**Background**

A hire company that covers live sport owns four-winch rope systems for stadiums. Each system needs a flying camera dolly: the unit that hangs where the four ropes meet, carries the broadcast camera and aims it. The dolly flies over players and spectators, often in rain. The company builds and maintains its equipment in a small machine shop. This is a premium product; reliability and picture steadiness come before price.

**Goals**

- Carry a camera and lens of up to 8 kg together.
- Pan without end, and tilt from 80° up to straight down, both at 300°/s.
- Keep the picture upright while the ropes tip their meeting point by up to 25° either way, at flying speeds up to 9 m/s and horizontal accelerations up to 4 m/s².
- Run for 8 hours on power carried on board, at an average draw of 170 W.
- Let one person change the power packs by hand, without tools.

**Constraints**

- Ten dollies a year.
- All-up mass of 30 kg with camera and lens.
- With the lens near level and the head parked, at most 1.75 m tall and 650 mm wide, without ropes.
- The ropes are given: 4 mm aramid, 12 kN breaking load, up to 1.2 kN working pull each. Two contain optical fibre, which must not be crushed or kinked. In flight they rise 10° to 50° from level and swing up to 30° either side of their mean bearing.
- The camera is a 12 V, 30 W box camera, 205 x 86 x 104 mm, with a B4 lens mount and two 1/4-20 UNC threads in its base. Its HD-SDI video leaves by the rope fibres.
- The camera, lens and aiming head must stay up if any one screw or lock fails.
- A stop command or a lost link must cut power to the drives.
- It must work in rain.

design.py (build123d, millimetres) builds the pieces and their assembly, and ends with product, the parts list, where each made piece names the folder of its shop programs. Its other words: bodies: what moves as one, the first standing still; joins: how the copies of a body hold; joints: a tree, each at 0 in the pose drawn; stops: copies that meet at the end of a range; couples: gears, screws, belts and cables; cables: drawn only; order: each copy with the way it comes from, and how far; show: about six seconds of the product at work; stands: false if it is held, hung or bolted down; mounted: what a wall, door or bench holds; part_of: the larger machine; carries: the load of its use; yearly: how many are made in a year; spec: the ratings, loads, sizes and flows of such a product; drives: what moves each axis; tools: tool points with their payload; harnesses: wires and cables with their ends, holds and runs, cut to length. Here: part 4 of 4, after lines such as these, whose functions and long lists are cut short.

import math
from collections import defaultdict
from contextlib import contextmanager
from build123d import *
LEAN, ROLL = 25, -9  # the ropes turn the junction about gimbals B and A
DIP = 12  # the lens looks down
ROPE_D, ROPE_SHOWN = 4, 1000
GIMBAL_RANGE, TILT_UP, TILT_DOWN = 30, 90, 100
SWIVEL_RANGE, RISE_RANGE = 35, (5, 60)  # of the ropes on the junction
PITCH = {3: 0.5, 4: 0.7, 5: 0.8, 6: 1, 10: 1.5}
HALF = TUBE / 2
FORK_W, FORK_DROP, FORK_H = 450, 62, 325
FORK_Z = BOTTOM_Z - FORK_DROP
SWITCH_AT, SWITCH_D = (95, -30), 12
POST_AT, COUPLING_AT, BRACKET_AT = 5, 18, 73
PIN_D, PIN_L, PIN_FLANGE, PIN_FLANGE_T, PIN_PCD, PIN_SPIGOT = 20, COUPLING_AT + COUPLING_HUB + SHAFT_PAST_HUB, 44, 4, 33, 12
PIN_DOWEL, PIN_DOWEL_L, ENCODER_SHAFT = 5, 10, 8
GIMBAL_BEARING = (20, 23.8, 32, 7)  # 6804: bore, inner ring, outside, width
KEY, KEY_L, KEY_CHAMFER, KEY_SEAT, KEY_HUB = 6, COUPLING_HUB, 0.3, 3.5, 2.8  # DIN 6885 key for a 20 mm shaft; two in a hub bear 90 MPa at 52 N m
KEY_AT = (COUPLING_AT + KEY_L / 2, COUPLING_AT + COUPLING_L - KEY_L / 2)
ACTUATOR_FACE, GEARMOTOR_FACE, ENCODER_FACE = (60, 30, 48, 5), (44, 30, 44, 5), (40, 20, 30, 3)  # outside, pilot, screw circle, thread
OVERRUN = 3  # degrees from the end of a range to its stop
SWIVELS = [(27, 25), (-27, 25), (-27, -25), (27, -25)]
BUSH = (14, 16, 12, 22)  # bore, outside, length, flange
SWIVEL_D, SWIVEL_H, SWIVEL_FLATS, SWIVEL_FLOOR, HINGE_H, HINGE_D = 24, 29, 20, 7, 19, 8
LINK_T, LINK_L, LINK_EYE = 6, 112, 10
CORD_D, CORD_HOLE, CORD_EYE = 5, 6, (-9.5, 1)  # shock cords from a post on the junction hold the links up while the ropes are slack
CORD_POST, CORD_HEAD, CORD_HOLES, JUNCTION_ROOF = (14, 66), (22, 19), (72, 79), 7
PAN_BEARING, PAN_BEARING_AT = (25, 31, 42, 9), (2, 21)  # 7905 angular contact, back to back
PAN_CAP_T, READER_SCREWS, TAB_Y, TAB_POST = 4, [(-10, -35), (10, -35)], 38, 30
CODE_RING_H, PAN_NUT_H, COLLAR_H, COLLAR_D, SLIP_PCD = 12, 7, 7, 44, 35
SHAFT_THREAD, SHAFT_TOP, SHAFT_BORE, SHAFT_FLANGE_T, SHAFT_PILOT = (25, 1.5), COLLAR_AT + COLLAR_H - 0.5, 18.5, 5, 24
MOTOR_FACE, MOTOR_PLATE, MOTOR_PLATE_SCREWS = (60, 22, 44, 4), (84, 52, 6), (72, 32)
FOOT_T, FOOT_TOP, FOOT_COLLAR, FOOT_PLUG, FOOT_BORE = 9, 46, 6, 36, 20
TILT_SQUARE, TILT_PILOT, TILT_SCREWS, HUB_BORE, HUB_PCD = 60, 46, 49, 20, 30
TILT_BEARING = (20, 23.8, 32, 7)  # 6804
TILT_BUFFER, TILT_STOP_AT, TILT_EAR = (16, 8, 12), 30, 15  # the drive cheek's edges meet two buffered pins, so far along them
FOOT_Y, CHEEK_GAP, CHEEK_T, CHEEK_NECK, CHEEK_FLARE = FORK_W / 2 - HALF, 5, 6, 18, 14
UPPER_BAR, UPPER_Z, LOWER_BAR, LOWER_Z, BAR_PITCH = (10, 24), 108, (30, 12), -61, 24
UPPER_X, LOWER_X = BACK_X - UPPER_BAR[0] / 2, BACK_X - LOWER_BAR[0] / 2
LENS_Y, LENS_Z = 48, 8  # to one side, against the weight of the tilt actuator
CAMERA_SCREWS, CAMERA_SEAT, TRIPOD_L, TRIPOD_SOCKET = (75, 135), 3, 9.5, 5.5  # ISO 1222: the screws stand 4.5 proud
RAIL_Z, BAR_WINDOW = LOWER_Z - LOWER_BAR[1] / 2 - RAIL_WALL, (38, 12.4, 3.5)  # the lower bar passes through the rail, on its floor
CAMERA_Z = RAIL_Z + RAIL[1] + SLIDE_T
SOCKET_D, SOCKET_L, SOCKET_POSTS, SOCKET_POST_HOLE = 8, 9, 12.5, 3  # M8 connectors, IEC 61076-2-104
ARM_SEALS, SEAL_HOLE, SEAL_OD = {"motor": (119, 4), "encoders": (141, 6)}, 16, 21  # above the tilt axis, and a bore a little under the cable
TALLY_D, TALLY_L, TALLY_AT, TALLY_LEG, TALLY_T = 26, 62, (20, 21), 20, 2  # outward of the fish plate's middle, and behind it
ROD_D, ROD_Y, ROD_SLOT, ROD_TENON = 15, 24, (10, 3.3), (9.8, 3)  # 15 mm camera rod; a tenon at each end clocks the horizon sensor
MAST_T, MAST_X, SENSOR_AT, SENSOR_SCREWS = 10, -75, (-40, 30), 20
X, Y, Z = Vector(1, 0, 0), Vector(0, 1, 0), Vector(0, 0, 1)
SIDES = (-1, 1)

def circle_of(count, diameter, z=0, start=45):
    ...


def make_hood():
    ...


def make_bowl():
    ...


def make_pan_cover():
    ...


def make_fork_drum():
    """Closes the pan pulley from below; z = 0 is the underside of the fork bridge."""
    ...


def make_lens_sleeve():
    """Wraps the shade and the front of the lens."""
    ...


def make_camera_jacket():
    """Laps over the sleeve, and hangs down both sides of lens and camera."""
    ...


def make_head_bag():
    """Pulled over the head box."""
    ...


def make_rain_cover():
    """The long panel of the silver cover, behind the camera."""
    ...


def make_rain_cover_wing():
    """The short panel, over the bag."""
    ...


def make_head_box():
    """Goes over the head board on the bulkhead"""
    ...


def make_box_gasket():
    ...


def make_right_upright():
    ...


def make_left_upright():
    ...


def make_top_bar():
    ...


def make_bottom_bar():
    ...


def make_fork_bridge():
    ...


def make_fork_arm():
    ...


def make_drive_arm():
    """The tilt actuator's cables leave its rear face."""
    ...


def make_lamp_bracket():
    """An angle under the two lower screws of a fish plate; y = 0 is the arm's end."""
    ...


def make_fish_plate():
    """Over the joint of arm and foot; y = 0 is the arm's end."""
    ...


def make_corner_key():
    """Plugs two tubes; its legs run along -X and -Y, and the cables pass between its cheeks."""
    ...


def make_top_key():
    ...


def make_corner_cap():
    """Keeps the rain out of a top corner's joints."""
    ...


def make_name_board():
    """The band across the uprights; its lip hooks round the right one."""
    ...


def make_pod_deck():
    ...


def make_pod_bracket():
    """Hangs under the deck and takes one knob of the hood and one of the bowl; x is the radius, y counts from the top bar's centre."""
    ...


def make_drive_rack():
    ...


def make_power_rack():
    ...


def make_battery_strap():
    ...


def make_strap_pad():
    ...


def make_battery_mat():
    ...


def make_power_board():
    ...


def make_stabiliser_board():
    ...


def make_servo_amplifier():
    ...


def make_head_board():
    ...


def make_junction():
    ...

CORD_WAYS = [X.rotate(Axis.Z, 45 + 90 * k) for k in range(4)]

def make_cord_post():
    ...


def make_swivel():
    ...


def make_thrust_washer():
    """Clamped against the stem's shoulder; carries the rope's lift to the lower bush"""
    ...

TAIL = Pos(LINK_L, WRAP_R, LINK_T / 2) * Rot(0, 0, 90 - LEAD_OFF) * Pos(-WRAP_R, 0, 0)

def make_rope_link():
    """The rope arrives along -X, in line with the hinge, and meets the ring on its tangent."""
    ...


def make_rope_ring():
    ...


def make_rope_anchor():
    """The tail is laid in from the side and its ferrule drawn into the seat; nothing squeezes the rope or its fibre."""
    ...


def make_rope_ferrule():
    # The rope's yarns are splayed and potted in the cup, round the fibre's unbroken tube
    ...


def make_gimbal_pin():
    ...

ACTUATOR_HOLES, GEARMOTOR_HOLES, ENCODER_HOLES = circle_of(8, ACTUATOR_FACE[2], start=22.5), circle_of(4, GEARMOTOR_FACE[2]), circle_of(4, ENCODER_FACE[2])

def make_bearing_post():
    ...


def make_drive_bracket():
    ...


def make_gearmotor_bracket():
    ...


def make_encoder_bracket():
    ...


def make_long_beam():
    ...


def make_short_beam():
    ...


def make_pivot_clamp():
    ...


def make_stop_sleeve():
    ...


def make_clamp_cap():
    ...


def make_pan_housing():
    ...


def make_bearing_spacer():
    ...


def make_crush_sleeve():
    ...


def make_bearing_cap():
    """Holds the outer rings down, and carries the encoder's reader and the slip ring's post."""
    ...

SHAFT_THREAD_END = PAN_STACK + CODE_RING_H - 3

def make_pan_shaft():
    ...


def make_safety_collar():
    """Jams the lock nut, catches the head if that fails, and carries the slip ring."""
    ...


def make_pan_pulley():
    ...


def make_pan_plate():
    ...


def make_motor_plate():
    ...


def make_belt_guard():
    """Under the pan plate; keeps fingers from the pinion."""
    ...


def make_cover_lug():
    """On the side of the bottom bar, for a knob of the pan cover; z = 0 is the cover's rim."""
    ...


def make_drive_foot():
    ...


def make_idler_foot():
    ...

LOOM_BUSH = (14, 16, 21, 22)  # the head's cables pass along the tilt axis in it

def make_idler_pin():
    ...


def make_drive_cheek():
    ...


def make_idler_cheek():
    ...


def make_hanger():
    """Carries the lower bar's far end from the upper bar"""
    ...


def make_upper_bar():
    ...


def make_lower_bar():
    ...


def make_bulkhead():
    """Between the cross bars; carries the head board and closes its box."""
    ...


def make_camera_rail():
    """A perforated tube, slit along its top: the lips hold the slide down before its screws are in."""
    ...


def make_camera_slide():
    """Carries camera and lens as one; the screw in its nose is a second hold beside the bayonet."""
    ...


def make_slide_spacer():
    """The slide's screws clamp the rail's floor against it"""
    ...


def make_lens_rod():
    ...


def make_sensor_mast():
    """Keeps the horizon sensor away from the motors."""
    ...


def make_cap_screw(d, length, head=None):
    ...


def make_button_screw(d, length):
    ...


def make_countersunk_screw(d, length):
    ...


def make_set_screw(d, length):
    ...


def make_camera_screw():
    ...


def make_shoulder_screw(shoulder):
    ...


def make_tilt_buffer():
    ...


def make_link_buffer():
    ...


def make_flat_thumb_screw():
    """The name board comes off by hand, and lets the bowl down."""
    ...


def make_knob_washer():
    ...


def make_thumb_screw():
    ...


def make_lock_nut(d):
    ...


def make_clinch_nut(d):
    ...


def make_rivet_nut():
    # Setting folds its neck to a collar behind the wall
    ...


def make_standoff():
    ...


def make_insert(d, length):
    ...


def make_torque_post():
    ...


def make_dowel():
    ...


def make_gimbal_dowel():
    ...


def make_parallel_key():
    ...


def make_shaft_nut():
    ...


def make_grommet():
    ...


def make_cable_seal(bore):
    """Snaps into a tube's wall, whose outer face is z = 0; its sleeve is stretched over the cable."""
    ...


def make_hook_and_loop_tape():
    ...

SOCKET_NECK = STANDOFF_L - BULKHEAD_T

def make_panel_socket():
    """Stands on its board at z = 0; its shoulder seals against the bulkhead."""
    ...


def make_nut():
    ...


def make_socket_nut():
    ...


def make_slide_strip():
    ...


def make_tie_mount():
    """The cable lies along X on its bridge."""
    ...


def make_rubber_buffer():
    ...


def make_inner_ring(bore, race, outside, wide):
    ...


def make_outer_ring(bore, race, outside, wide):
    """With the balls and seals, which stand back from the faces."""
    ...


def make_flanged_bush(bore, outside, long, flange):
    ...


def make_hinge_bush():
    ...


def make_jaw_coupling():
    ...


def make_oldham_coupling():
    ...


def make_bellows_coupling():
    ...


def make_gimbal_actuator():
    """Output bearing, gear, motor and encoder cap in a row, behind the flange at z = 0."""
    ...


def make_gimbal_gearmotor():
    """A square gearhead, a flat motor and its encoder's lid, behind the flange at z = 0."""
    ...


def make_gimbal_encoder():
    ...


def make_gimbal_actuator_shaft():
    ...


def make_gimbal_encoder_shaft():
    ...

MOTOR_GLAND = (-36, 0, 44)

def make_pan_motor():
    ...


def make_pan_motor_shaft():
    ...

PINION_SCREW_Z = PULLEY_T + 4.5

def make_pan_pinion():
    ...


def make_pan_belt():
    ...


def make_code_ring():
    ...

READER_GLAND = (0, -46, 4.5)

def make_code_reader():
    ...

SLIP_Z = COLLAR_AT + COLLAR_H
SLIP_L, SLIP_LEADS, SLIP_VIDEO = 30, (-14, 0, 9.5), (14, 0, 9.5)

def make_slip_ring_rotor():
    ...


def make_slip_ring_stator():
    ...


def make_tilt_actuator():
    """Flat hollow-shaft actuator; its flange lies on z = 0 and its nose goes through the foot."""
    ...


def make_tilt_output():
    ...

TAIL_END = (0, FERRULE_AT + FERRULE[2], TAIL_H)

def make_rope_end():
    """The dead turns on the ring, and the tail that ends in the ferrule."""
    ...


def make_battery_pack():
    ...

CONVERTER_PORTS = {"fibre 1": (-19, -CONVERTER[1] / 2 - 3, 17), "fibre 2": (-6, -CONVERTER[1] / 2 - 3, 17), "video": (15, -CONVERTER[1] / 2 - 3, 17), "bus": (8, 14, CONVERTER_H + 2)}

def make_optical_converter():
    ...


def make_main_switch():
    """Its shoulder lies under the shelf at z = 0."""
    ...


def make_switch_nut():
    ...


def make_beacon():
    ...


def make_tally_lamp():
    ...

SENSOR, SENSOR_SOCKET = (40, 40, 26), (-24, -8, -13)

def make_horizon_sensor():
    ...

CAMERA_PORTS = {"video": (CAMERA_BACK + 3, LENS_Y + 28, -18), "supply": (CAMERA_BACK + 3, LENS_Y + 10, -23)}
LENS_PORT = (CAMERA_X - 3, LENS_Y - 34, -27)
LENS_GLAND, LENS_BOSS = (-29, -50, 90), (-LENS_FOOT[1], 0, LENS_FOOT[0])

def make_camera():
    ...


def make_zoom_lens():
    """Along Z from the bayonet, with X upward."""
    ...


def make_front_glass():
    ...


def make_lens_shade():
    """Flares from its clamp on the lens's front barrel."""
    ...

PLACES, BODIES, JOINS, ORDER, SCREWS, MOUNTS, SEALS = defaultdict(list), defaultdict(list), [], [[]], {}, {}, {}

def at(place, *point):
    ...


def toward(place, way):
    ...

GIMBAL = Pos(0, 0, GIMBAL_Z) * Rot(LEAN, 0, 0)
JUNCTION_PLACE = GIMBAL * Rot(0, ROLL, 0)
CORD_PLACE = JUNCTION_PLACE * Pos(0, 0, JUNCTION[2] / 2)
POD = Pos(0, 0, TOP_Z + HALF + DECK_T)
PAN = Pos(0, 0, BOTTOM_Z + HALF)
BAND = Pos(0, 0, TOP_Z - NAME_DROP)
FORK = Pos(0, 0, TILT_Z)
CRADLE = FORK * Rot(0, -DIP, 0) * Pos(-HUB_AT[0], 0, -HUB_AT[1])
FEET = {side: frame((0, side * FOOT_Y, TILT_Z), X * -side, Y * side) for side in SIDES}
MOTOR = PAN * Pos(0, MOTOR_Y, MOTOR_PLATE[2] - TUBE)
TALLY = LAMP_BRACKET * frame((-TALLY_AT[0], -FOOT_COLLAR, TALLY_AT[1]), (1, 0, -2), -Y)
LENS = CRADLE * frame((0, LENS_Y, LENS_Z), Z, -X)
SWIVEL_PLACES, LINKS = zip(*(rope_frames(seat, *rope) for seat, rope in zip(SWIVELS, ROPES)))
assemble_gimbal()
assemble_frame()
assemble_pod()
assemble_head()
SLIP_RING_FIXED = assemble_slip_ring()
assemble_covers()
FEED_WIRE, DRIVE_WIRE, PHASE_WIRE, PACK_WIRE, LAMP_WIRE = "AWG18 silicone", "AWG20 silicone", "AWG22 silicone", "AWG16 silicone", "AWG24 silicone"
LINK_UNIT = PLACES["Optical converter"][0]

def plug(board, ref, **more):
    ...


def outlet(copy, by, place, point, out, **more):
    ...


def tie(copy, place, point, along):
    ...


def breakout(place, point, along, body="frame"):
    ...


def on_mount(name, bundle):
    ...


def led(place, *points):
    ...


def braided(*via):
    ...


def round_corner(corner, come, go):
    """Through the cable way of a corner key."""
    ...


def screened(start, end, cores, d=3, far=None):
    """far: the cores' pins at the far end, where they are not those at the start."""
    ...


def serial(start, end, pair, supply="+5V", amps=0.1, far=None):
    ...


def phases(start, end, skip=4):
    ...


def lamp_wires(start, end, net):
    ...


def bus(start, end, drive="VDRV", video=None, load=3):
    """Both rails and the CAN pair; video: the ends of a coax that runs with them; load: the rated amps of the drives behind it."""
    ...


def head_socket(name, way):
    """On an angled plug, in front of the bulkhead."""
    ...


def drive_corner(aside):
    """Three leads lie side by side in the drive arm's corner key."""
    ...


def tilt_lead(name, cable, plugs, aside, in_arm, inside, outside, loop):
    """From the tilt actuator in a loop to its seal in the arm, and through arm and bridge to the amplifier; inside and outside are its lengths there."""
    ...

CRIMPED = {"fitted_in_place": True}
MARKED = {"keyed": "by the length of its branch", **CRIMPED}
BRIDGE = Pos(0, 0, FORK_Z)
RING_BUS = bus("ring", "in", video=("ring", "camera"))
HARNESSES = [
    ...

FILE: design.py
    {"name": "Pan motor lead", "after": "@pan unit",
     "ends": {"phases": plug("Servo amplifier-1", "J3"), "rotor": plug("Servo amplifier-1", "J4"), "motor": outlet("Pan motor-1", "lead", MOTOR, MOTOR_GLAND, -X)},
     "holds": {"bar": on_mount("bottom bar", 5.5)},
     "runs": [braided("motor", 145, *led(PAN, (-65, 105, 10), (-70, 50, 8)), "bar"), ["bar", 145, *led(PAN, (-66, -70, 10), (-42, -102, 6)), "phases"], ["bar", 130, *led(PAN, (-60, -55, 6), (-40, -86, 0)), "rotor"]],
     "wires": phases("phases", "motor"), "cables": [serial("rotor", "motor", "MOT")]},
    {"name": "Pan encoder lead", "after": "@pan unit",
     "ends": {"axis": plug("Servo amplifier-1", "J5"), "reader": outlet("Code reader-1", "lead", PLACES["Code reader"][0], READER_GLAND, -Y)},
     "runs": [["reader", 105, *led(PAN, (-10, -70, 34), (-32, -78, 8)), "axis"]], "cables": [serial("axis", "reader", "AXIS")]},
    {"name": "Slip ring lead", "after": SLIP_RING_FIXED,
     "ends": {"a": plug("Servo amplifier-1", "J2", keyed="either socket will do"), "ring": outlet("Slip ring stator-1", "lead", PAN * Pos(0, 0, SLIP_Z), SLIP_LEADS, -X)},
     "runs": [braided("ring", 205, *led(PAN, (-42, -15, 62), (-35, -70, 52), (10, -102, 35), (30, -103, 8)), "a")], **bus("a", "ring")},
    # The slip ring lifts out of the shaft with this plug; unplugged, the head comes off on four bolts and frees the belt
    {"name": "Fork loom", "after": "@camera",
     "ends": {"ring": outlet("Slip ring rotor-1", "push-pull", PAN, (0, 0, SLIP_Z - SLIP_L), -Z), "in": plug("Servo amplifier-4", "J1", **MARKED), "out": plug("Servo amplifier-4", "J2", **MARKED),
              "head": {**head_socket("bus", -Z), **CRIMPED}, "camera": outlet("Camera-1", "BNC", CRADLE, CAMERA_PORTS["video"], X, **CRIMPED)},
     "holds": {"shaft": breakout(BRIDGE, (0, 42, -2), Y, "fork"), "bridge": breakout(BRIDGE, (0, 110, 0), Y, "fork"),
               "foot": tie("Idler foot-1", FEET[1], (0, FOOT_TOP - FOOT_COLLAR / 2, HALF + 7), -Y), "end": tie("Lower bar-1", CRADLE, (LOWER_X - 6, 92, -70), -Y),
               "bar": tie("Lower bar-1", CRADLE, (LOWER_X - 17.5, -12, LOWER_Z), -Y), "rail": tie("Camera rail-1", CRADLE, (174, LENS_Y + 26, -67), X)},
     "runs": [braided("ring", 115, *led(PAN, (0, 0, -55), (0, 8, -78)), "shaft", 100, *led(BRIDGE, (6, 58, -3), (20, 63, -2), (40, 58, 11), (48, 42, 16)), "in"),
              ["shaft", 75, *led(BRIDGE, (-4, 76, 0)), "bridge"],
              braided("out", 135, *led(BRIDGE, (70, 42, 16), (48, 66, 8), (20, 70, 2), (4, 84, 0)), "bridge", 405, *round_corner((0, FORK_W / 2, FORK_Z), Y, -Z), *led(FORK, (0, 229, 90)), "foot"),
              braided("foot", 295, *led(FORK, (0, 229, 17), (0, 218, 4), (0, 203, 0), (0, 170, 0)), *led(CRADLE, (27, 138, 10), (75, 136, -15), (98, 128, -62)), "end"),
              braided("end", 115, *led(CRADLE, (88, 60, -75), (85, 25, -74)), "bar", 80, *led(CRADLE, (90, -42, -54)), "head"),
              ["end", 88, *led(CRADLE, (112, 78, -74), (145, 76, -69)), "rail"],
              {"via": ["rail", 329, *led(CRADLE, (200, 82, -66), (218, 110, -63), (228, 160, -58), (243, 188, -50), (268, 194, -38),
                                              (288, 175, -25), (292, 140, -18), (288, 100, -17), (270, 80, -18)), "camera"], "dressed": True}],
     "wires": RING_BUS["wires"] + [["VAUX", "out.2", "head.1", f"{DRIVE_WIRE} orange", 2], ["GND", "out.5", "head.3", f"{DRIVE_WIRE} black", 2]],
     "cables": RING_BUS["cables"] + [{"kind": "2x0.08 screened robot cable", "d": 2.4, "from": "out", "to": "head", "cores": [["CANH", "3", "2", "white", 0.05], ["CANL", "6", "4", "green", 0.05]]}]},
    {**tilt_lead("Tilt motor lead", "motor", {"phases": ("J3", 85, [(74, -45, 13), (56, -68, 5)])}, -6, [(-10, -219, 150), (-4, -223, 124)], 403, 292,
                 [(42, -226, 108), (62, -228, 78), (90, -229, 40), (88, -230, -5), (48, -230, -38), (0, -230, -46), (-28, -230, -37)]), "wires": phases("phases", "motor", 0)},
    {**tilt_lead("Tilt encoder lead", "encoders", {"rotor": ("J4", 85, [(65, -48, 15), (56, -68, 6)]), "axis": ("J5", 76, [(52, -46, 15), (54, -62, 7)])}, 0, [(-6, -228, 165), (1, -226, 146)], 362, 327,
                 [(48, -228, 126), (70, -234, 84), (100, -238, 38), (96, -241, -8), (52, -241, -42), (0, -241, -48), (-28, -241, -38)]),
     "cables": [serial("rotor", "encoders", "MOT"), serial("axis", "encoders", "AXIS", far=(5, 6, 7, 8))]},
    {"name": "Tally lead", "after": "@camera",
     "ends": {"lamp": plug("Servo amplifier-4", "J6", **CRIMPED), "tally": outlet("Tally lamp-1", "lead", TALLY, (TALLY_D / 2 + 3, 0, 4), X)},
     "runs": [{"via": ["lamp", 545, *led(BRIDGE, (38, -38, 4), (40, -56, 0), (26, -62, -4), (6, -68, -6), (-2, -95, -6)), *drive_corner(5),
                       *led(FORK, (-6, -236, 130), (0, -228, 80), (2, -227, 44), (12, -230, 35)), "tally"], "cover": "sleeve"}], "wires": lamp_wires("lamp", "tally", "LAMP")},
    {"name": "Mast leads", "after": "@camera",
     "ends": {"board": head_socket("sensor", Z), "sensor": outlet("Horizon sensor-1", "lead", PLACES["Horizon sensor"][0], SENSOR_SOCKET, -X)},
     "holds": {"rod": tie("Lens rod-1", CRADLE, (0, ROD_Y - 9, UPPER_Z), X), "root": tie("Lens rod-1", CRADLE, (35, ROD_Y - 9, UPPER_Z), X)},
     "runs": [["sensor", 150, *led(CRADLE, (-72, -58, 130), (-45, -40, 115), (-25, 8, 108)), "rod", 36, "root", 150, *led(CRADLE, (70, -5, 114), (98, -46, 108)), "board"]],
     "cables": [screened("board", "sensor", [("+12V_FUSED", 1, 0.1), ("GND", 3, 0.1), ("GYRO_A", 2, 0.02), ("GYRO_B", 4, 0.02)])]},
    # Both loops behind the camera bow to the side, and so pass under the drum when the lens looks straight down
    {"name": "Camera lead", "after": "@camera",
     "ends": {"board": head_socket("camera", -Z), "camera": outlet("Camera-1", "push-pull", CRADLE, CAMERA_PORTS["supply"], X)},
     "holds": {"bar": tie("Lower bar-1", CRADLE, (LOWER_X, -36, -69.3), Y), "rail": tie("Camera rail-1", CRADLE, (174, LENS_Y + 18, RAIL_Z - 2.3), X)},
     "runs": [["board", 180, *led(CRADLE, (92, -90, -20), (82, -86, -58), (98, -62, -72)), "bar", 160, *led(CRADLE, (106, 0, -88), (122, 40, -92), (148, 62, -76)), "rail"],
              {"via": ["rail", 354, *led(CRADLE, (200, 74, -74), (216, 104, -77), (224, 158, -77), (240, 188, -70), (266, 195, -56),
                                              (287, 176, -38), (292, 135, -26), (290, 88, -23), (274, 63, -23)), "camera"], "dressed": True}],
     "cables": [{"kind": "4x0.34 twisted pair cable", "d": 4.4, "from": "board", "to": "camera",
                 "cores": [[net, str(pin), str(pin), colour, amps] for pin, (net, colour, amps) in enumerate((("+12V", "red", 2.9), ("CAM_A", "white", 0.02), ("GND", "black", 2.9), ("CAM_B", "green", 0.02)), 1)]}]},
    {"name": "Lens lead", "after": "@lens",
     "ends": {"camera": outlet("Camera-1", "push-pull", CRADLE, LENS_PORT, -X), "lens": outlet("Zoom lens-1", "lead", LENS, LENS_GLAND, -Z)},
     "runs": [["lens", 67, "camera"]], "cables": [serial("camera", "lens", "LENS", "+12V", 0.4)]},
    {"name": "Fibre tails", "after": "Flat thumb screw-2",
     "ends": {**{f"rope{n}": outlet(f"Rope end-{n + 1}", "lead", LINKS[n] * TAIL, TAIL_END, Y) for n in (1, 2)},
              **{f"port{n}": outlet("Optical converter-1", "LC", LINK_UNIT, CONVERTER_PORTS[f"fibre {n}"], -Y, keyed="either socket will do") for n in (1, 2)}},
     "holds": {"left": on_mount("band left", 2), "middle": on_mount("band middle", 2), "right": on_mount("band right", 4), "bar": on_mount("top bar", 4)},
     "runs": [["rope2", 470, *led(BAND, (-75, -72, -70), (-135, -60, 12), (-190, -34, 38), (-218, -4, 10)), "left", 116, "middle", 118, "right"], ["rope1", 350, *led(BAND, (-48, -25, -75), (0, 8, -28)), "right"],
              ["right", 220, *led(BAND, (135, 22, 42), (172, -8, 95)), "bar"],
              *[["bar", length, *led(POD, (162, -30, 0), (143, y / 2 - 13, 12), (125, y + 4, 21)), f"port{n}"] for n, length, y in ((1, 124, -70), (2, 115, -57))]],
     "cables": [{"kind": "white bend-insensitive fibre", "d": 2, "from": f"rope{n}", "to": f"port{n}"} for n in (1, 2)]},
]


def copies(name, piece):
    return [place * piece for place in PLACES[name]]


if __name__ == "__main__":
    assembly = Compound(children=[
        *copies("Junction", make_junction()),  # Junction
        *copies("Cord post", make_cord_post()),  # Cord post
        *copies("Link buffer", make_link_buffer()),  # Link buffer
        *copies("Swivel bush", make_flanged_bush(*BUSH)),  # Swivel bush
        *copies("Gimbal dowel", make_gimbal_dowel()),  # Gimbal dowel
        *copies("Gimbal pin", make_gimbal_pin()),  # Gimbal pin
        *copies("Bearing post", make_bearing_post()),  # Bearing post
        *copies("Gimbal bearing outer", make_outer_ring(*GIMBAL_BEARING)),  # Gimbal bearing outer
        *copies("Gimbal bearing inner", make_inner_ring(*GIMBAL_BEARING)),  # Gimbal bearing inner
        *copies("Parallel key", make_parallel_key()),  # Parallel key
        *copies("Oldham coupling", make_oldham_coupling()),  # Oldham coupling
        *copies("Gearmotor bracket", make_gearmotor_bracket()),  # Gearmotor bracket
        *copies("Gimbal gearmotor", make_gimbal_gearmotor()),  # Gimbal gearmotor
        *copies("Gimbal gearmotor shaft", make_gimbal_actuator_shaft()),  # Gimbal gearmotor shaft
        *copies("Jaw coupling", make_jaw_coupling()),  # Jaw coupling
        *copies("Drive bracket", make_drive_bracket()),  # Drive bracket
        *copies("Gimbal actuator", make_gimbal_actuator()),  # Gimbal actuator
        *copies("Gimbal actuator shaft", make_gimbal_actuator_shaft()),  # Gimbal actuator shaft
        *copies("Bellows coupling", make_bellows_coupling()),  # Bellows coupling
        *copies("Encoder bracket", make_encoder_bracket()),  # Encoder bracket
        *copies("Gimbal encoder", make_gimbal_encoder()),  # Gimbal encoder
        *copies("Gimbal encoder shaft", make_gimbal_encoder_shaft()),  # Gimbal encoder shaft
        *copies("Rope link", make_rope_link()),  # Rope link
        *copies("Hinge bush", make_hinge_bush()),  # Hinge bush
        *copies("Rope ring", make_rope_ring()),  # Rope ring
        *copies("Rope anchor", make_rope_anchor()),  # Rope anchor
        *copies("Rope ferrule", make_rope_ferrule()),  # Rope ferrule
        *copies("Rope end", make_rope_end()),  # Rope end
        *copies("Swivel", make_swivel()),  # Swivel
        *copies("Hinge screw", make_shoulder_screw(SWIVEL_FLATS)),  # Hinge screw
        *copies("Lock nut M6", make_lock_nut(6)),  # Lock nut M6
        *copies("Thrust washer", make_thrust_washer()),  # Thrust washer
        *copies("Lock nut M10", make_lock_nut(10)),  # Lock nut M10
        *copies("Short beam", make_short_beam()),  # Short beam
        *copies("Long beam", make_long_beam()),  # Long beam
        *copies("Rubber buffer", make_rubber_buffer()),  # Rubber buffer
        *copies("Beacon", make_beacon()),  # Beacon
        *copies("Pivot clamp", make_pivot_clamp()),  # Pivot clamp
        *copies("Stop sleeve", make_stop_sleeve()),  # Stop sleeve
        *copies("Left upright", make_left_upright()),  # Left upright
        *copies("Clamp cap", make_clamp_cap()),  # Clamp cap
        *copies("Right upright", make_right_upright()),  # Right upright
        *copies("Grommet", make_grommet()),  # Grommet
        *copies("Bottom bar", make_bottom_bar()),  # Bottom bar
        *copies("Corner key", make_corner_key()),  # Corner key
        *copies("Crush sleeve", make_crush_sleeve()),  # Crush sleeve
        *copies("Tie mount", make_tie_mount()),  # Tie mount
        *copies("Rivet nut", make_rivet_nut()),  # Rivet nut
        *copies("Cover lug", make_cover_lug()),  # Cover lug
        *copies("Insert M5", make_insert(5, 8)),  # Insert M5
        *copies("Pan housing", make_pan_housing()),  # Pan housing
        *copies("Pan plate", make_pan_plate()),  # Pan plate
        *copies("Standoff", make_standoff()),  # Standoff
        *copies("Pan bearing outer", make_outer_ring(*PAN_BEARING)),  # Pan bearing outer
        *copies("Pan bearing inner", make_inner_ring(*PAN_BEARING)),  # Pan bearing inner
        *copies("Bearing spacer", make_bearing_spacer()),  # Bearing spacer
        *copies("Bearing cap", make_bearing_cap()),  # Bearing cap
        *copies("Pan shaft", make_pan_shaft()),  # Pan shaft
        *copies("Dowel", make_dowel()),  # Dowel
        *copies("Pan pulley", make_pan_pulley()),  # Pan pulley
        *copies("Code ring", make_code_ring()),  # Code ring
        *copies("Shaft nut", make_shaft_nut()),  # Shaft nut
        *copies("Safety collar", make_safety_collar()),  # Safety collar
        *copies("Code reader", make_code_reader()),  # Code reader
        *copies("Torque post", make_torque_post()),  # Torque post
        *copies("Motor plate", make_motor_plate()),  # Motor plate
        *copies("Pan motor", make_pan_motor()),  # Pan motor
        *copies("Pan motor shaft", make_pan_motor_shaft()),  # Pan motor shaft
        *copies("Pan pinion", make_pan_pinion()),  # Pan pinion
        *copies("Pan belt", make_pan_belt()),  # Pan belt
        *copies("Belt guard", make_belt_guard()),  # Belt guard
        *copies("Servo amplifier", make_servo_amplifier()),  # Servo amplifier
        *copies("Top bar", make_top_bar()),  # Top bar
        *copies("Top key", make_top_key()),  # Top key
        *copies("Corner cap", make_corner_cap()),  # Corner cap
        *copies("Pod deck", make_pod_deck()),  # Pod deck
        *copies("Clinch nut M5", make_clinch_nut(5)),  # Clinch nut M5
        *copies("Clinch nut M4", make_clinch_nut(4)),  # Clinch nut M4
        *copies("Battery mat", make_battery_mat()),  # Battery mat
        *copies("Pod bracket", make_pod_bracket()),  # Pod bracket
        *copies("Power rack", make_power_rack()),  # Power rack
        *copies("Slide strip", make_slide_strip()),  # Slide strip
        *copies("Drive rack", make_drive_rack()),  # Drive rack
        *copies("Power board", make_power_board()),  # Power board
        *copies("Optical converter", make_optical_converter()),  # Optical converter
        *copies("Stabiliser board", make_stabiliser_board()),  # Stabiliser board
        *copies("Main switch", make_main_switch()),  # Main switch
        *copies("Switch nut", make_switch_nut()),  # Switch nut
        *copies("Battery pack", make_battery_pack()),  # Battery pack
        *copies("Battery strap", make_battery_strap()),  # Battery strap
        *copies("Strap pad", make_strap_pad()),  # Strap pad
        *copies("Knob washer", make_knob_washer()),  # Knob washer
        *copies("Thumb screw", make_thumb_screw()),  # Thumb screw
        *copies("Fork bridge", make_fork_bridge()),  # Fork bridge
        *copies("Fork arm", make_fork_arm()),  # Fork arm
        *copies("Drive arm", make_drive_arm()),  # Drive arm
        *copies("Lamp bracket", make_lamp_bracket()),  # Lamp bracket
        *copies("Nut M6", make_nut()),  # Nut M6
        *copies("Insert M3", make_insert(3, 4)),  # Insert M3
        *copies("Fish plate", make_fish_plate()),  # Fish plate
        *copies("Fork drum", make_fork_drum()),  # Fork drum
        *copies("Lower bar", make_lower_bar()),  # Lower bar
        *copies("Hanger", make_hanger()),  # Hanger
        *copies("Upper bar", make_upper_bar()),  # Upper bar
        *copies("Drive cheek", make_drive_cheek()),  # Drive cheek
        *copies("Idler cheek", make_idler_cheek()),  # Idler cheek
        *copies("Idler pin", make_idler_pin()),  # Idler pin
        *copies("Loom bush", make_flanged_bush(*LOOM_BUSH)),  # Loom bush
        *copies("Idler foot", make_idler_foot()),  # Idler foot
        *copies("Tilt bearing outer", make_outer_ring(*TILT_BEARING)),  # Tilt bearing outer
        *copies("Tilt bearing inner", make_inner_ring(*TILT_BEARING)),  # Tilt bearing inner
        *copies("Drive foot", make_drive_foot()),  # Drive foot
        *copies("Tilt buffer", make_tilt_buffer()),  # Tilt buffer
        *copies("Stop screw", make_shoulder_screw(TILT_BUFFER[2])),  # Stop screw
        *copies("Tilt actuator", make_tilt_actuator()),  # Tilt actuator
        *copies("Tilt actuator output", make_tilt_output()),  # Tilt actuator output
        *copies("Camera rail", make_camera_rail()),  # Camera rail
        *copies("Bulkhead", make_bulkhead()),  # Bulkhead
        *copies("Cable seal 4", make_cable_seal(4)),  # Cable seal 4
        *copies("Cable seal 6", make_cable_seal(6)),  # Cable seal 6
        *copies("Head board", make_head_board()),  # Head board
        *copies("Panel socket", make_panel_socket()),  # Panel socket
        *copies("Socket nut", make_socket_nut()),  # Socket nut
        *copies("Lens rod", make_lens_rod()),  # Lens rod
        *copies("Sensor mast", make_sensor_mast()),  # Sensor mast
        *copies("Horizon sensor", make_horizon_sensor()),  # Horizon sensor
        *copies("Tally lamp", make_tally_lamp()),  # Tally lamp
        *copies("Slide spacer", make_slide_spacer()),  # Slide spacer
        *copies("Camera slide", make_camera_slide()),  # Camera slide
        *copies("Camera", make_camera()),  # Camera
        *copies("Camera screw", make_camera_screw()),  # Camera screw
        *copies("Zoom lens", make_zoom_lens()),  # Zoom lens
        *copies("Front glass", make_front_glass()),  # Front glass
        *copies("Lens shade", make_lens_shade()),  # Lens shade
        *copies("Slip ring stator", make_slip_ring_stator()),  # Slip ring stator
        *copies("Slip ring rotor", make_slip_ring_rotor()),  # Slip ring rotor
        *copies("Pan cover", make_pan_cover()),  # Pan cover
        *copies("Bowl", make_bowl()),  # Bowl
        *copies("Name board", make_name_board()),  # Name board
        *copies("Flat thumb screw", make_flat_thumb_screw()),  # Flat thumb screw
        *copies("Hood", make_hood()),  # Hood
        *copies("Head box", make_head_box()),  # Head box
        *copies("Box gasket", make_box_gasket()),  # Box gasket
        *copies("Insert M4", make_insert(4, 6)),  # Insert M4
        *copies("Rain cover", make_rain_cover()),  # Rain cover
        *copies("Rain cover wing", make_rain_cover_wing()),  # Rain cover wing
        *copies("Head bag", make_head_bag()),  # Head bag
        *copies("Lens sleeve", make_lens_sleeve()),  # Lens sleeve
        *copies("Camera jacket", make_camera_jacket()),  # Camera jacket
        *copies("Hook and loop tape", make_hook_and_loop_tape()),  # Hook and loop tape
        *copies("Button screw M3x10", make_button_screw(3, 10)),  # Button screw M3x10
        *copies("Button screw M3x12", make_button_screw(3, 12)),  # Button screw M3x12
        *copies("Button screw M3x6", make_button_screw(3, 6)),  # Button screw M3x6
        *copies("Button screw M3x8", make_button_screw(3, 8)),  # Button screw M3x8
        *copies("Button screw M4x10", make_button_screw(4, 10)),  # Button screw M4x10
        *copies("Button screw M4x12", make_button_screw(4, 12)),  # Button screw M4x12
        *copies("Button screw M4x16", make_button_screw(4, 16)),  # Button screw M4x16
        *copies("Button screw M4x20", make_button_screw(4, 20)),  # Button screw M4x20
        *copies("Button screw M4x35", make_button_screw(4, 35)),  # Button screw M4x35
        *copies("Button screw M4x8", make_button_screw(4, 8)),  # Button screw M4x8
        *copies("Button screw M5x16", make_button_screw(5, 16)),  # Button screw M5x16
        *copies("Button screw M5x8", make_button_screw(5, 8)),  # Button screw M5x8
        *copies("Button screw M6x25", make_button_screw(6, 25)),  # Button screw M6x25
        *copies("Cap screw M3x16", make_cap_screw(3, 16)),  # Cap screw M3x16
        *copies("Cap screw M4x16", make_cap_screw(4, 16)),  # Cap screw M4x16
        *copies("Cap screw M5x12", make_cap_screw(5, 12)),  # Cap screw M5x12
        *copies("Cap screw M5x30", make_cap_screw(5, 30)),  # Cap screw M5x30
        *copies("Cap screw M5x35", make_cap_screw(5, 35)),  # Cap screw M5x35
        *copies("Cap screw M5x45", make_cap_screw(5, 45)),  # Cap screw M5x45
        *copies("Cap screw M5x50", make_cap_screw(5, 50)),  # Cap screw M5x50
        *copies("Cap screw M5x55", make_cap_screw(5, 55)),  # Cap screw M5x55
        *copies("Cap screw M6x16", make_cap_screw(6, 16)),  # Cap screw M6x16
        *copies("Cap screw M6x35", make_cap_screw(6, 35)),  # Cap screw M6x35
        *copies("Countersunk screw M4x10", make_countersunk_screw(4, 10)),  # Countersunk screw M4x10
        *copies("Countersunk screw M4x12", make_countersunk_screw(4, 12)),  # Countersunk screw M4x12
        *copies("Countersunk screw M4x20", make_countersunk_screw(4, 20)),  # Countersunk screw M4x20
        *copies("Countersunk screw M5x55", make_countersunk_screw(5, 55)),  # Countersunk screw M5x55
        *copies("Set screw M4x12", make_set_screw(4, 12)),  # Set screw M4x12
        *copies("Set screw M4x6", make_set_screw(4, 6)),  # Set screw M4x6
    ])


# ======== The product
def made(material, finish, *names, **more):
    return {name: {"folder": name.lower().replace(" ", "_"), "material": material, "finish": finish, **more} for name in names}


def bought(what, material, finish, grams, *threads, **more):
    return {"bought": what, "material": material, "finish": finish, "grams": grams, "threads": [t for some in threads for t in some], **more}


def threads(points, d, length, way=Z, male=False, pitch=None):
    return [{"male": male, "d": d, "pitch": pitch or PITCH[d], "from": list(p), "to": list(Vector(p) + way * length)} for p in points]


ALLOY, STRONG, SHEET = "aluminium 6061-T6", "aluminium 7075-T6", "aluminium 5052-H32"
BLACK, GRAPHITE = "#1d2022 anodised aluminium", "#343c40 paint"
GIMBAL_ACTUATOR = "brushless servo actuator 24 V 60 W with size 20 high-torque strain wave gear 160:1 and encoder, 52 N m, IP65"  # its motor gives 0.42 N m at 3 A
GIMBAL_GEARMOTOR = "brushless servo gearmotor 24 V 70 W with 52 mm high-torque planetary gear 400:1 and encoder, 40 N m, IP65"  # its motor gives 0.125 N m at 3 A
GIMBAL_ENCODER = "absolute shaft encoder 40 mm, 17 bit, RS-485, 5 V, IP65"
TILT_ACTUATOR = "flat hollow-shaft servo actuator 24 V 40 W with size 11 strain wave gear 100:1, crossed roller bearing and absolute encoder, 4.2 N m, IP65"
PAN_MOTOR = "brushless servomotor 60 x 70, 24 V 45 W, 0.75 N m, with encoder"  # at 2.3 A
PAN_ENCODER = "magnetic encoder ring and reader 51, bore 25, absolute 18 bit, RS-485"
PAN_BALLS = "sealed angular contact ball bearing 7905, 25 x 42 x 9"
SLIP_RING = "capsule slip ring 18 mm, gold on gold, 4 x 5 A, 2 signal rings and one 75 ohm HD-SDI way"
PANEL_SOCKET = "shielded circular connector M8, 4 pins, 4 A, IP67, rear mount with solder pins, with its nut"
MAIN_SWITCH = "toggle switch 28 V 20 A, with its nut"
CAMERA_KIT = "2/3-inch HD box camera 12 V 30 W with B4 wide zoom lens, servo unit and shade"  # the lens locks in its bayonet and the shade clamps on it
LINED = "mild steel strip with sintered bronze and PTFE lining"  # such bushes are sold oversize for an H7 seat

PIECES = {
    **made("ABS", GRAPHITE, "Hood", "Bowl", "Pan cover"),
    **made("PA12", GRAPHITE, "Fork drum"),
    **made("PA12", "black plastic", "Head box", "Cover lug", "Belt guard", "Corner cap"),
    **made("fabric", "#d9dee0 fabric", "Rain cover", "Rain cover wing"),
    **made("fabric", "#1c2022 fabric", "Head bag", "Lens sleeve", "Camera jacket"),
    **made("aluminium 6063-T6", BLACK, "Left upright", "Right upright", "Top bar", "Bottom bar", "Fork bridge", "Fork arm", "Drive arm", "Camera rail"),
    **made(ALLOY, BLACK, "Corner key", "Top key", "Pod bracket", "Bearing post", "Gearmotor bracket", "Encoder bracket", "Long beam", "Short beam", "Pivot clamp", "Clamp cap", "Rope ring", "Rope anchor",
           "Pan housing", "Pan plate", "Pan pulley", "Drive foot", "Idler foot", "Drive cheek", "Idler cheek", "Hanger", "Upper bar", "Lower bar", "Sensor mast"),
    **made(ALLOY, "aluminium", "Drive bracket", "Bearing spacer", "Bearing cap", "Crush sleeve", "Motor plate", "Slide spacer", "Camera slide", "Lens rod", "Cord post"),
    **made(STRONG, BLACK, "Junction", "Rope link"),
    **made(STRONG, "aluminium", "Idler pin"),
    **made(STRONG, "aluminium", "Pan shaft", threads=threads([(0, 0, SHAFT_THREAD_END)], SHAFT_THREAD[0], SHAFT_TOP - SHAFT_THREAD_END, male=True, pitch=SHAFT_THREAD[1])),

    **made("stainless steel 303", "stainless steel", "Safety collar", threads=threads([(0, 0, 0)], SHAFT_THREAD[0], COLLAR_H, pitch=SHAFT_THREAD[1])),
    **made("stainless steel 303", "stainless steel", "Stop sleeve", "Rope ferrule"),
    **made("alloy steel 42CrMo4", "nickel", "Swivel", "Thrust washer", "Gimbal pin"),
    **made(SHEET, BLACK, "Name board", "Bulkhead", "Lamp bracket"),
    **made(SHEET, "aluminium", "Pod deck", "Power rack", "Drive rack", "Battery strap"),
    **made(SHEET, "#55595c anodised aluminium", "Fish plate"),
    **made("rubber EPDM", "black rubber", "Battery mat"),
    **made("foam", "black rubber", "Strap pad", "Box gasket"),  # closed-cell EPDM
    **made("FR4", "green", "Power board", "Stabiliser board", "Servo amplifier", "Head board"),
    **SCREWS,
    "Nut M6": {"bought": "ISO4032 M6"},
    "Lock nut M6": {"bought": "ISO7040 M6"},
    "Lock nut M10": {"bought": "ISO7040 M10"},
    "Clinch nut M4": {"bought": "CLINCH M4"},
    "Clinch nut M5": {"bought": "CLINCH M5"},
    "Rivet nut": bought("blind rivet nut M4, reduced head, sheet 0.5-3, steel", "zinc steel", "zinc steel", 1.1, threads([(0, 0, -5.5)], 4, 4.5, -Z)),
    "Standoff": {"bought": "STANDOFF M3x10"},
    "Insert M4": {"bought": "INSERT M4x6"},
    "Insert M3": {"bought": "INSERT M3x4"},
    "Insert M5": {"bought": "INSERT M5x8"},
    "Dowel": {"bought": "ISO2338 4x12"},
    "Gimbal dowel": {"bought": "ISO2338 5x10"},
    **{f"Gimbal bearing {ring}": {"bought": "BEARING 6804"} for ring in ("outer", "inner")},
    **{f"Tilt bearing {ring}": {"bought": "BEARING 6804"} for ring in ("outer", "inner")},
    "Pan bearing outer": bought(PAN_BALLS, "bearing steel 100Cr6", "steel", 28),
    "Pan bearing inner": bought(PAN_BALLS, "bearing steel 100Cr6", "steel", 15),
    "Shaft nut": bought("slotted lock nut KM5, M25x1.5", "steel C45", "zinc steel", 28, threads([(0, 0, 0)], SHAFT_THREAD[0], PAN_NUT_H, pitch=SHAFT_THREAD[1])),
    "Hinge screw": bought("shoulder screw 8 x 20, M6, ISO 7379", "stainless steel 304", "stainless steel", 15, threads([(0, 0, -SWIVEL_FLATS)], 6, 10, -Z, True)),
    "Stop screw": bought("shoulder screw 8 x 12, M6, ISO 7379", "stainless steel 304", "stainless steel", 12, threads([(0, 0, -TILT_BUFFER[2])], 6, 10, -Z, True)),
    "Tilt buffer": bought("hollow rubber buffer 16 x 8 x 12, 90 Shore A", "rubber", "black rubber", 2),
    "Link buffer": bought("polyurethane spring 40 x 13.5 x 32, 90 Shore A, ISO 10069", "TPU", "#e0562c plastic", 42),
    "Flat thumb screw": bought("flat knurled thumb screw M4 x 12, DIN 653", "stainless steel 304", "blackened steel", 6, threads([(0, 0, 0)], 4, 12, -Z, True)),
    "Thumb screw": bought("fluted thumb screw M5 x 12, head 20", "stainless steel 304", "black plastic", 6, threads([(0, 0, 0)], 5, 12, -Z, True)),
    "Knob washer": bought("rubber sealing washer 12 x 5.3 x 1", "rubber EPDM", "black rubber", 0.1),
    "Camera screw": bought("socket screw 1/4-20 UNC x 3/8", "stainless steel 304", "stainless steel", 5, threads([(0, 0, 0)], 6.35, TRIPOD_L, -Z, True, 1.27)),
    "Torque post": bought("hexagon standoff M3 x 30, male-female", "brass C360", "nickel", 6, threads([(0, 0, 0)], 3, 6, -Z, True), threads([(0, 0, TAB_POST)], 3, 8, -Z)),
    "Parallel key": bought("square-ended parallel key DIN6885 B 6 x 6 x 18, steel C45", "steel C45", "steel", 5),
    "Swivel bush": bought("flanged composite bush 14 x 16 x 12, flange 22", LINED, "tin-plated steel", 5.6),
    "Hinge bush": bought("wrapped composite bush 8 x 10 x 6", LINED, "tin-plated steel", 1.3),
    "Grommet": bought("rubber grommet for a 25 mm hole, 25 x 19, 2 mm panel", "rubber", "black rubber", 3, flexible=True),
    **{f"Cable seal {d}": bought(f"sealing grommet IP67 for a 16 mm hole, cable {d} to {d + 1} mm, 2 mm panel", "rubber EPDM", "black rubber", 2, flexible=True) for _, d in ARM_SEALS.values()},
    "Hook and loop tape": bought("hook-and-loop tape 10 x 60, sew-on loop and self-adhesive hook", "PA6", "black plastic", 0.6),
    "Panel socket": bought(PANEL_SOCKET, "brass C360", "nickel", 7, threads([(0, 0, SOCKET_NECK)], SOCKET_D, SOCKET_L, male=True, pitch=1)),
    "Socket nut": bought(PANEL_SOCKET, "brass C360", "nickel", 1, threads([(0, 0, 0)], SOCKET_D, 2.5, pitch=1)),
    "Loom bush": bought("flanged plastic bush 14 x 16 x 21, flange 22", "POM", "black plastic", 1.6),
    "Slide strip": bought("self-adhesive nylon wear strip 19 x 1, 184 long", "PA6", "white plastic", 4),
    "Tie mount": bought("self-adhesive cable tie mount 13 x 13", "ABS", "black plastic", 0.3),
    "Rubber buffer": bought("rubber stop buffer 25 x 12, 90 Shore A, stud M6 x 10", "rubber NR", "black rubber", 16, threads([(0, 0, 0)], 6, 10, -Z, True)),
    "Bellows coupling": bought("metal bellows coupling 40 x 54, bores 20 keyed and 8", STRONG, BLACK, 100,
                               threads([(0, PIN_D / 2 + KEY_HUB, KEY_AT[0] - COUPLING_AT)], 4, 7, Y), threads([(0, ENCODER_SHAFT / 2, KEY_AT[1] - COUPLING_AT)], 4, 15.8, Y)),
    "Oldham coupling": bought("steel Oldham coupling 40 x 54 with iron disc, bores 20 with two keyways, 55 N m, 110 N m peak", "steel C45", "blackened steel", 370,
                              threads([(0, PIN_D / 2 + KEY_HUB, z - COUPLING_AT) for z in KEY_AT], 4, 7, Y)),
    "Jaw coupling": bought("backlash-free jaw coupling 55 x 54, 64 Shore D spider, bores 20 with two keyways, 75 N m, 150 N m peak", STRONG, BLACK, 270,
                           threads([(0, PIN_D / 2 + KEY_HUB, z - COUPLING_AT) for z in KEY_AT], 4, 14.5, Y)),
    "Gimbal actuator": bought(GIMBAL_ACTUATOR, ALLOY, "#2b2d30 paint", 870, threads(ACTUATOR_HOLES, ACTUATOR_FACE[3], 10)),
    "Gimbal actuator shaft": bought(GIMBAL_ACTUATOR, "stainless steel 420", "stainless steel", 112),
    "Gimbal gearmotor": bought(GIMBAL_GEARMOTOR, ALLOY, "#4a4f55 paint", 800, threads(GEARMOTOR_HOLES, GEARMOTOR_FACE[3], 10)),
    "Gimbal gearmotor shaft": bought(GIMBAL_GEARMOTOR, "stainless steel 420", "stainless steel", 112),
    "Gimbal encoder": bought(GIMBAL_ENCODER, ALLOY, "#4a4f55 paint", 80, threads(ENCODER_HOLES, ENCODER_FACE[3], 10)),
    "Gimbal encoder shaft": bought(GIMBAL_ENCODER, "stainless steel 303", "stainless steel", 18),
    "Tilt actuator": bought(TILT_ACTUATOR, ALLOY, "#4a4f55 paint", 500),
    "Tilt actuator output": bought(TILT_ACTUATOR, "stainless steel 420", "stainless steel", 120, threads(circle_of(4, HUB_PCD, -FOOT_T - CHEEK_GAP), 4, 8)),
    "Pan motor": bought(PAN_MOTOR, ALLOY, BLACK, 660, threads(circle_of(4, MOTOR_FACE[2]), 4, 7)),
    "Pan motor shaft": bought(PAN_MOTOR, "stainless steel 420", "stainless steel", 21),
    "Pan pinion": bought("timing pulley HTD 5M, 15 teeth, 9 mm belt, bore 8", ALLOY, "aluminium", 16, threads([(3.5, 0, PINION_SCREW_Z)], 4, 6.5, X)),
    "Pan belt": bought("timing belt HTD 5M, 9 wide, endless, 540 long, 108 teeth", "rubber", "black rubber", 18, flexible=True),
    "Code ring": bought(PAN_ENCODER, "stainless steel 430", "steel", 70),
    "Code reader": bought(PAN_ENCODER, "zinc", "zinc", 15),
    "Slip ring stator": bought(SLIP_RING, ALLOY, BLACK, 25),
    "Slip ring rotor": bought(SLIP_RING, ALLOY, "aluminium", 30),
    "Rope end": bought("aramid rope 4 mm, 12 kN, with optical fibre", "aramid twine", "#b9bab2 plastic", 11),
    "Battery pack": bought("lithium-ion battery pack 25.2 V 29 Ah, 7S12P, with protection board and thermistor", "PC-ABS V0", "#23456e plastic", 4200),
    "Optical converter": bought("fibre converter 24 V 6 W for HD-SDI and CAN, with a stop contact", ALLOY, "aluminium", 150),
    "Main switch": bought(MAIN_SWITCH, "bakelite", "black plastic", 24, threads([(0, 0, 0)], SWITCH_D, 10, male=True, pitch=0.75)),
    "Switch nut": bought(MAIN_SWITCH, "brass C360", "nickel", 2, threads([(0, 0, 0)], SWITCH_D, 2.5, pitch=0.75)),
    "Beacon": bought("LED dome beacon 54 mm, red, 24 V 1 W, IP67", "PC", "#e0281c plastic", 45, threads([(0, 0, 0)], 6, 8, -Z, True)),
    "Tally lamp": bought("LED tally lamp 26 mm, red, 24 V 1 W, IP67", "PC", "#e0281c plastic", 22, threads([(0, 0, 0)], 6, 8, -Z, True)),
    "Horizon sensor": bought("three-axis gyro and horizon sensor 12 V 1 W, RS-485, IP67", ALLOY, BLACK, 70, threads([(side * SENSOR_SCREWS / 2, 0, 0) for side in SIDES], 3, 8, -Z)),
    "Camera": bought(CAMERA_KIT, ALLOY, "#2b2d30 paint", 1700, threads([(x, LENS_Y, CAMERA_Z) for x in CAMERA_SCREWS], 6.35, TRIPOD_SOCKET, pitch=1.27)),
    "Zoom lens": bought(CAMERA_KIT, ALLOY, "black paint", 2300, threads([LENS_BOSS], 5, 11, X)),
    "Front glass": bought(CAMERA_KIT, "glass", "clear", 70),
    "Lens shade": bought(CAMERA_KIT, "ABS", "black plastic", 180),
}


def hinge(name, on, moves, place, axis, **more):
    return {"name": name, "type": "hinge", "on": on, "moves": moves, "at": at(place, 0, 0, 0), "axis": toward(place, axis), **more}


def swivel_range(swivel, seat):
    """A rope swings to both sides of the junction's diagonal."""
    rope = Vector(toward(JUNCTION_PLACE.inverse() * swivel, X))
    middle = round(rope.get_signed_angle(Vector(seat), Z))
    return [middle - SWIVEL_RANGE, middle + SWIVEL_RANGE]


def rise_range(link):
    rise = round(math.degrees(math.asin(toward(JUNCTION_PLACE.inverse() * link, X)[2])))
    return [limit - rise for limit in RISE_RANGE]


def shock_cord(n):
    """From the post's head to its knot behind the eye of a link."""
    eye, mouth = LINKS[n] * TAIL * Pos(CORD_EYE), CORD_WAYS[n] * CORD_HEAD[0] / 2 + Z * CORD_HOLES[n % 2]
    return {"d": CORD_D, "finish": "white plastic", "through": [["junction", at(CORD_PLACE, *mouth), toward(CORD_PLACE, CORD_WAYS[n])],
                                                                 [f"link {n + 1}", at(eye, -10, 5, -LINK_T - 8), toward(eye, (2, -1, 0))], [f"link {n + 1}", at(eye, 0, 0, 0), toward(eye, Z)]]}


product = {
    "name": "Cable-suspended stadium camera dolly",
    "part_of": "four-winch cable camera system",
    "yearly": 10,
    "pieces": PIECES,
    "bodies": BODIES,
    "joins": JOINS,
    "joints": [
        hinge("gimbal A", "junction", "cross", GIMBAL, Y, range=[ROLL - GIMBAL_RANGE, ROLL + GIMBAL_RANGE]),
        hinge("gimbal B", "cross", "frame", GIMBAL, X, range=[LEAN - GIMBAL_RANGE, LEAN + GIMBAL_RANGE]),
        hinge("pan", "frame", "fork", PAN, Z),
        hinge("pan rotor", "frame", "pan rotor", MOTOR, Z),
        hinge("tilt", "fork", "cradle", FORK, Y, range=[DIP - TILT_DOWN, DIP + TILT_UP]),
        *[hinge(f"rope swivel {n}", "junction", f"swivel {n}", place, Z, range=swivel_range(place, SWIVELS[n - 1]), holds_by="load") for n, place in enumerate(SWIVEL_PLACES, 1)],
        *[hinge(f"rope hinge {n}", f"swivel {n}", f"link {n}", place, Z, range=rise_range(place), holds_by="load") for n, place in enumerate(LINKS, 1)],
    ],
    "stops": [{"joint": "tilt", "at": end, "between": ["Drive cheek-1", f"Tilt buffer-{n}"]} for n, end in ((1, DIP + TILT_UP + OVERRUN), (2, DIP - TILT_DOWN - OVERRUN))],
    "couples": [{"follows": "pan rotor", "drive": "pan", "between": ["Pan pinion-1", "Pan pulley-1"], "belt": "Pan belt-1"}],
    "drives": [  # the peaks are what the amplifiers' 5 A give
        {"joint": "gimbal A", "by": ["Gimbal gearmotor-1", "Gimbal gearmotor shaft-1"], "rated": 40, "peak": 60, "speed": 45, "brake": False},
        {"joint": "gimbal B", "by": ["Gimbal actuator-1", "Gimbal actuator shaft-1"], "rated": 52, "peak": 80, "speed": 45, "brake": False},
        {"joint": "pan", "by": ["Pan motor-1", "Pan motor shaft-1"], "rated": 4.3, "peak": 9, "speed": 360, "brake": False},  # in flight it is ramped at 160 deg/s2, or it twists the frame in its ropes
        {"joint": "tilt", "by": ["Tilt actuator-1", "Tilt actuator output-1"], "rated": 4.2, "peak": 9, "speed": 360, "brake": False},
    ],
    "tools": [{"on": "Camera slide-1", "at": at(CRADLE, -30, LENS_Y, LENS_Z), "payload_kg": 8}],
    "harnesses": HARNESSES,
    # Rails
    #   PACK 25.2 V, 13 A: two fused packs, joined by ideal diodes on the power board, through the main switch
    #   VDRV 25.2 V, 6 A to the gimbals and 4.3 A to pan and tilt, on slow fuses: PACK through two relays with precharge and read-back, to the four amplifiers;
    #     a chopper on it burns the braking energy
    #   VAUX 25.2 V, 3.5 A: PACK, not cut by a stop, to the converter, the lamps and each board's own 5 V and 3.3 V regulators
    #   +12V, 5 A for a load of 3: made on the head board, for camera and lens and, through a 1 A fuse, for the horizon sensor
    # Loads
    #   gimbal A gearmotor and encoder, beacon: amplifier A in the pod, by the gimbal loom
    #   gimbal B actuator and encoder: amplifier B in the pod, by the gimbal loom
    #   pan motor and code reader: pan amplifier, by the pan leads; fed by the trunk
    #   tilt actuator and its two encoders, tally lamp: tilt amplifier in the fork drum, by their own leads; fed through the slip ring by the fork loom
    #   camera and horizon sensor: head board, by the camera and mast leads; lens servos: the camera, by the lens lead; video by coax through the slip ring to the converter and the two fibres
    # Stop: the buttons are at the desk and the winches; a press, or a lost fibre link, opens the converter's contact in both drive relays' coils
    "cables": [{"d": ROPE_D, "finish": "#d8d8d0 plastic", "through": [[f"link {n}", at(link, LINK_L + run, 0, (LINK_T + ROPE_D) / 2), toward(link, X)] for run in (0, ROPE_SHOWN)]}
               for n, link in enumerate(LINKS, 1)] + [shock_cord(n) for n in range(len(LINKS))],
    "order": ORDER[0],
    "show": [
        {"move": {"pan": 110, "tilt": -30, "gimbal A": 8, "rope swivel 1": 6, "rope hinge 3": 6}, "seconds": 1.5},
        {"move": {"pan": 200, "tilt": -75, "gimbal A": -10, "gimbal B": 14, "rope swivel 3": -6, "rope hinge 2": 6}, "seconds": 1.5},
        {"move": {"pan": 290, "tilt": 25, "gimbal A": 0, "gimbal B": 25, "rope swivel 2": -6, "rope hinge 4": 6}, "seconds": 1.5},
        {"move": {"pan": 360, "tilt": 0, "gimbal B": 0, "rope swivel 4": 6, "rope hinge 1": -6}, "seconds": 1.5},
    ],
    "carries": [{"on": ["Camera-1", "Zoom lens-1"], "newtons": 80}],
    "stands": False,
    "mounted": ["Junction-1"],  # it hangs in the air on the four ropes
    "spec": {"grams": 30000, "volts": 25.2, "watts": 170, "run_hours": 8, "size": [580, None, 1560],
             "loads": [{"on": "Rope ring-1", "newtons": 1200, "way": toward(LINKS[0], X), "at": at(LINKS[0], LINK_L, 0, (LINK_T + ROPE_D) / 2)}]},
}
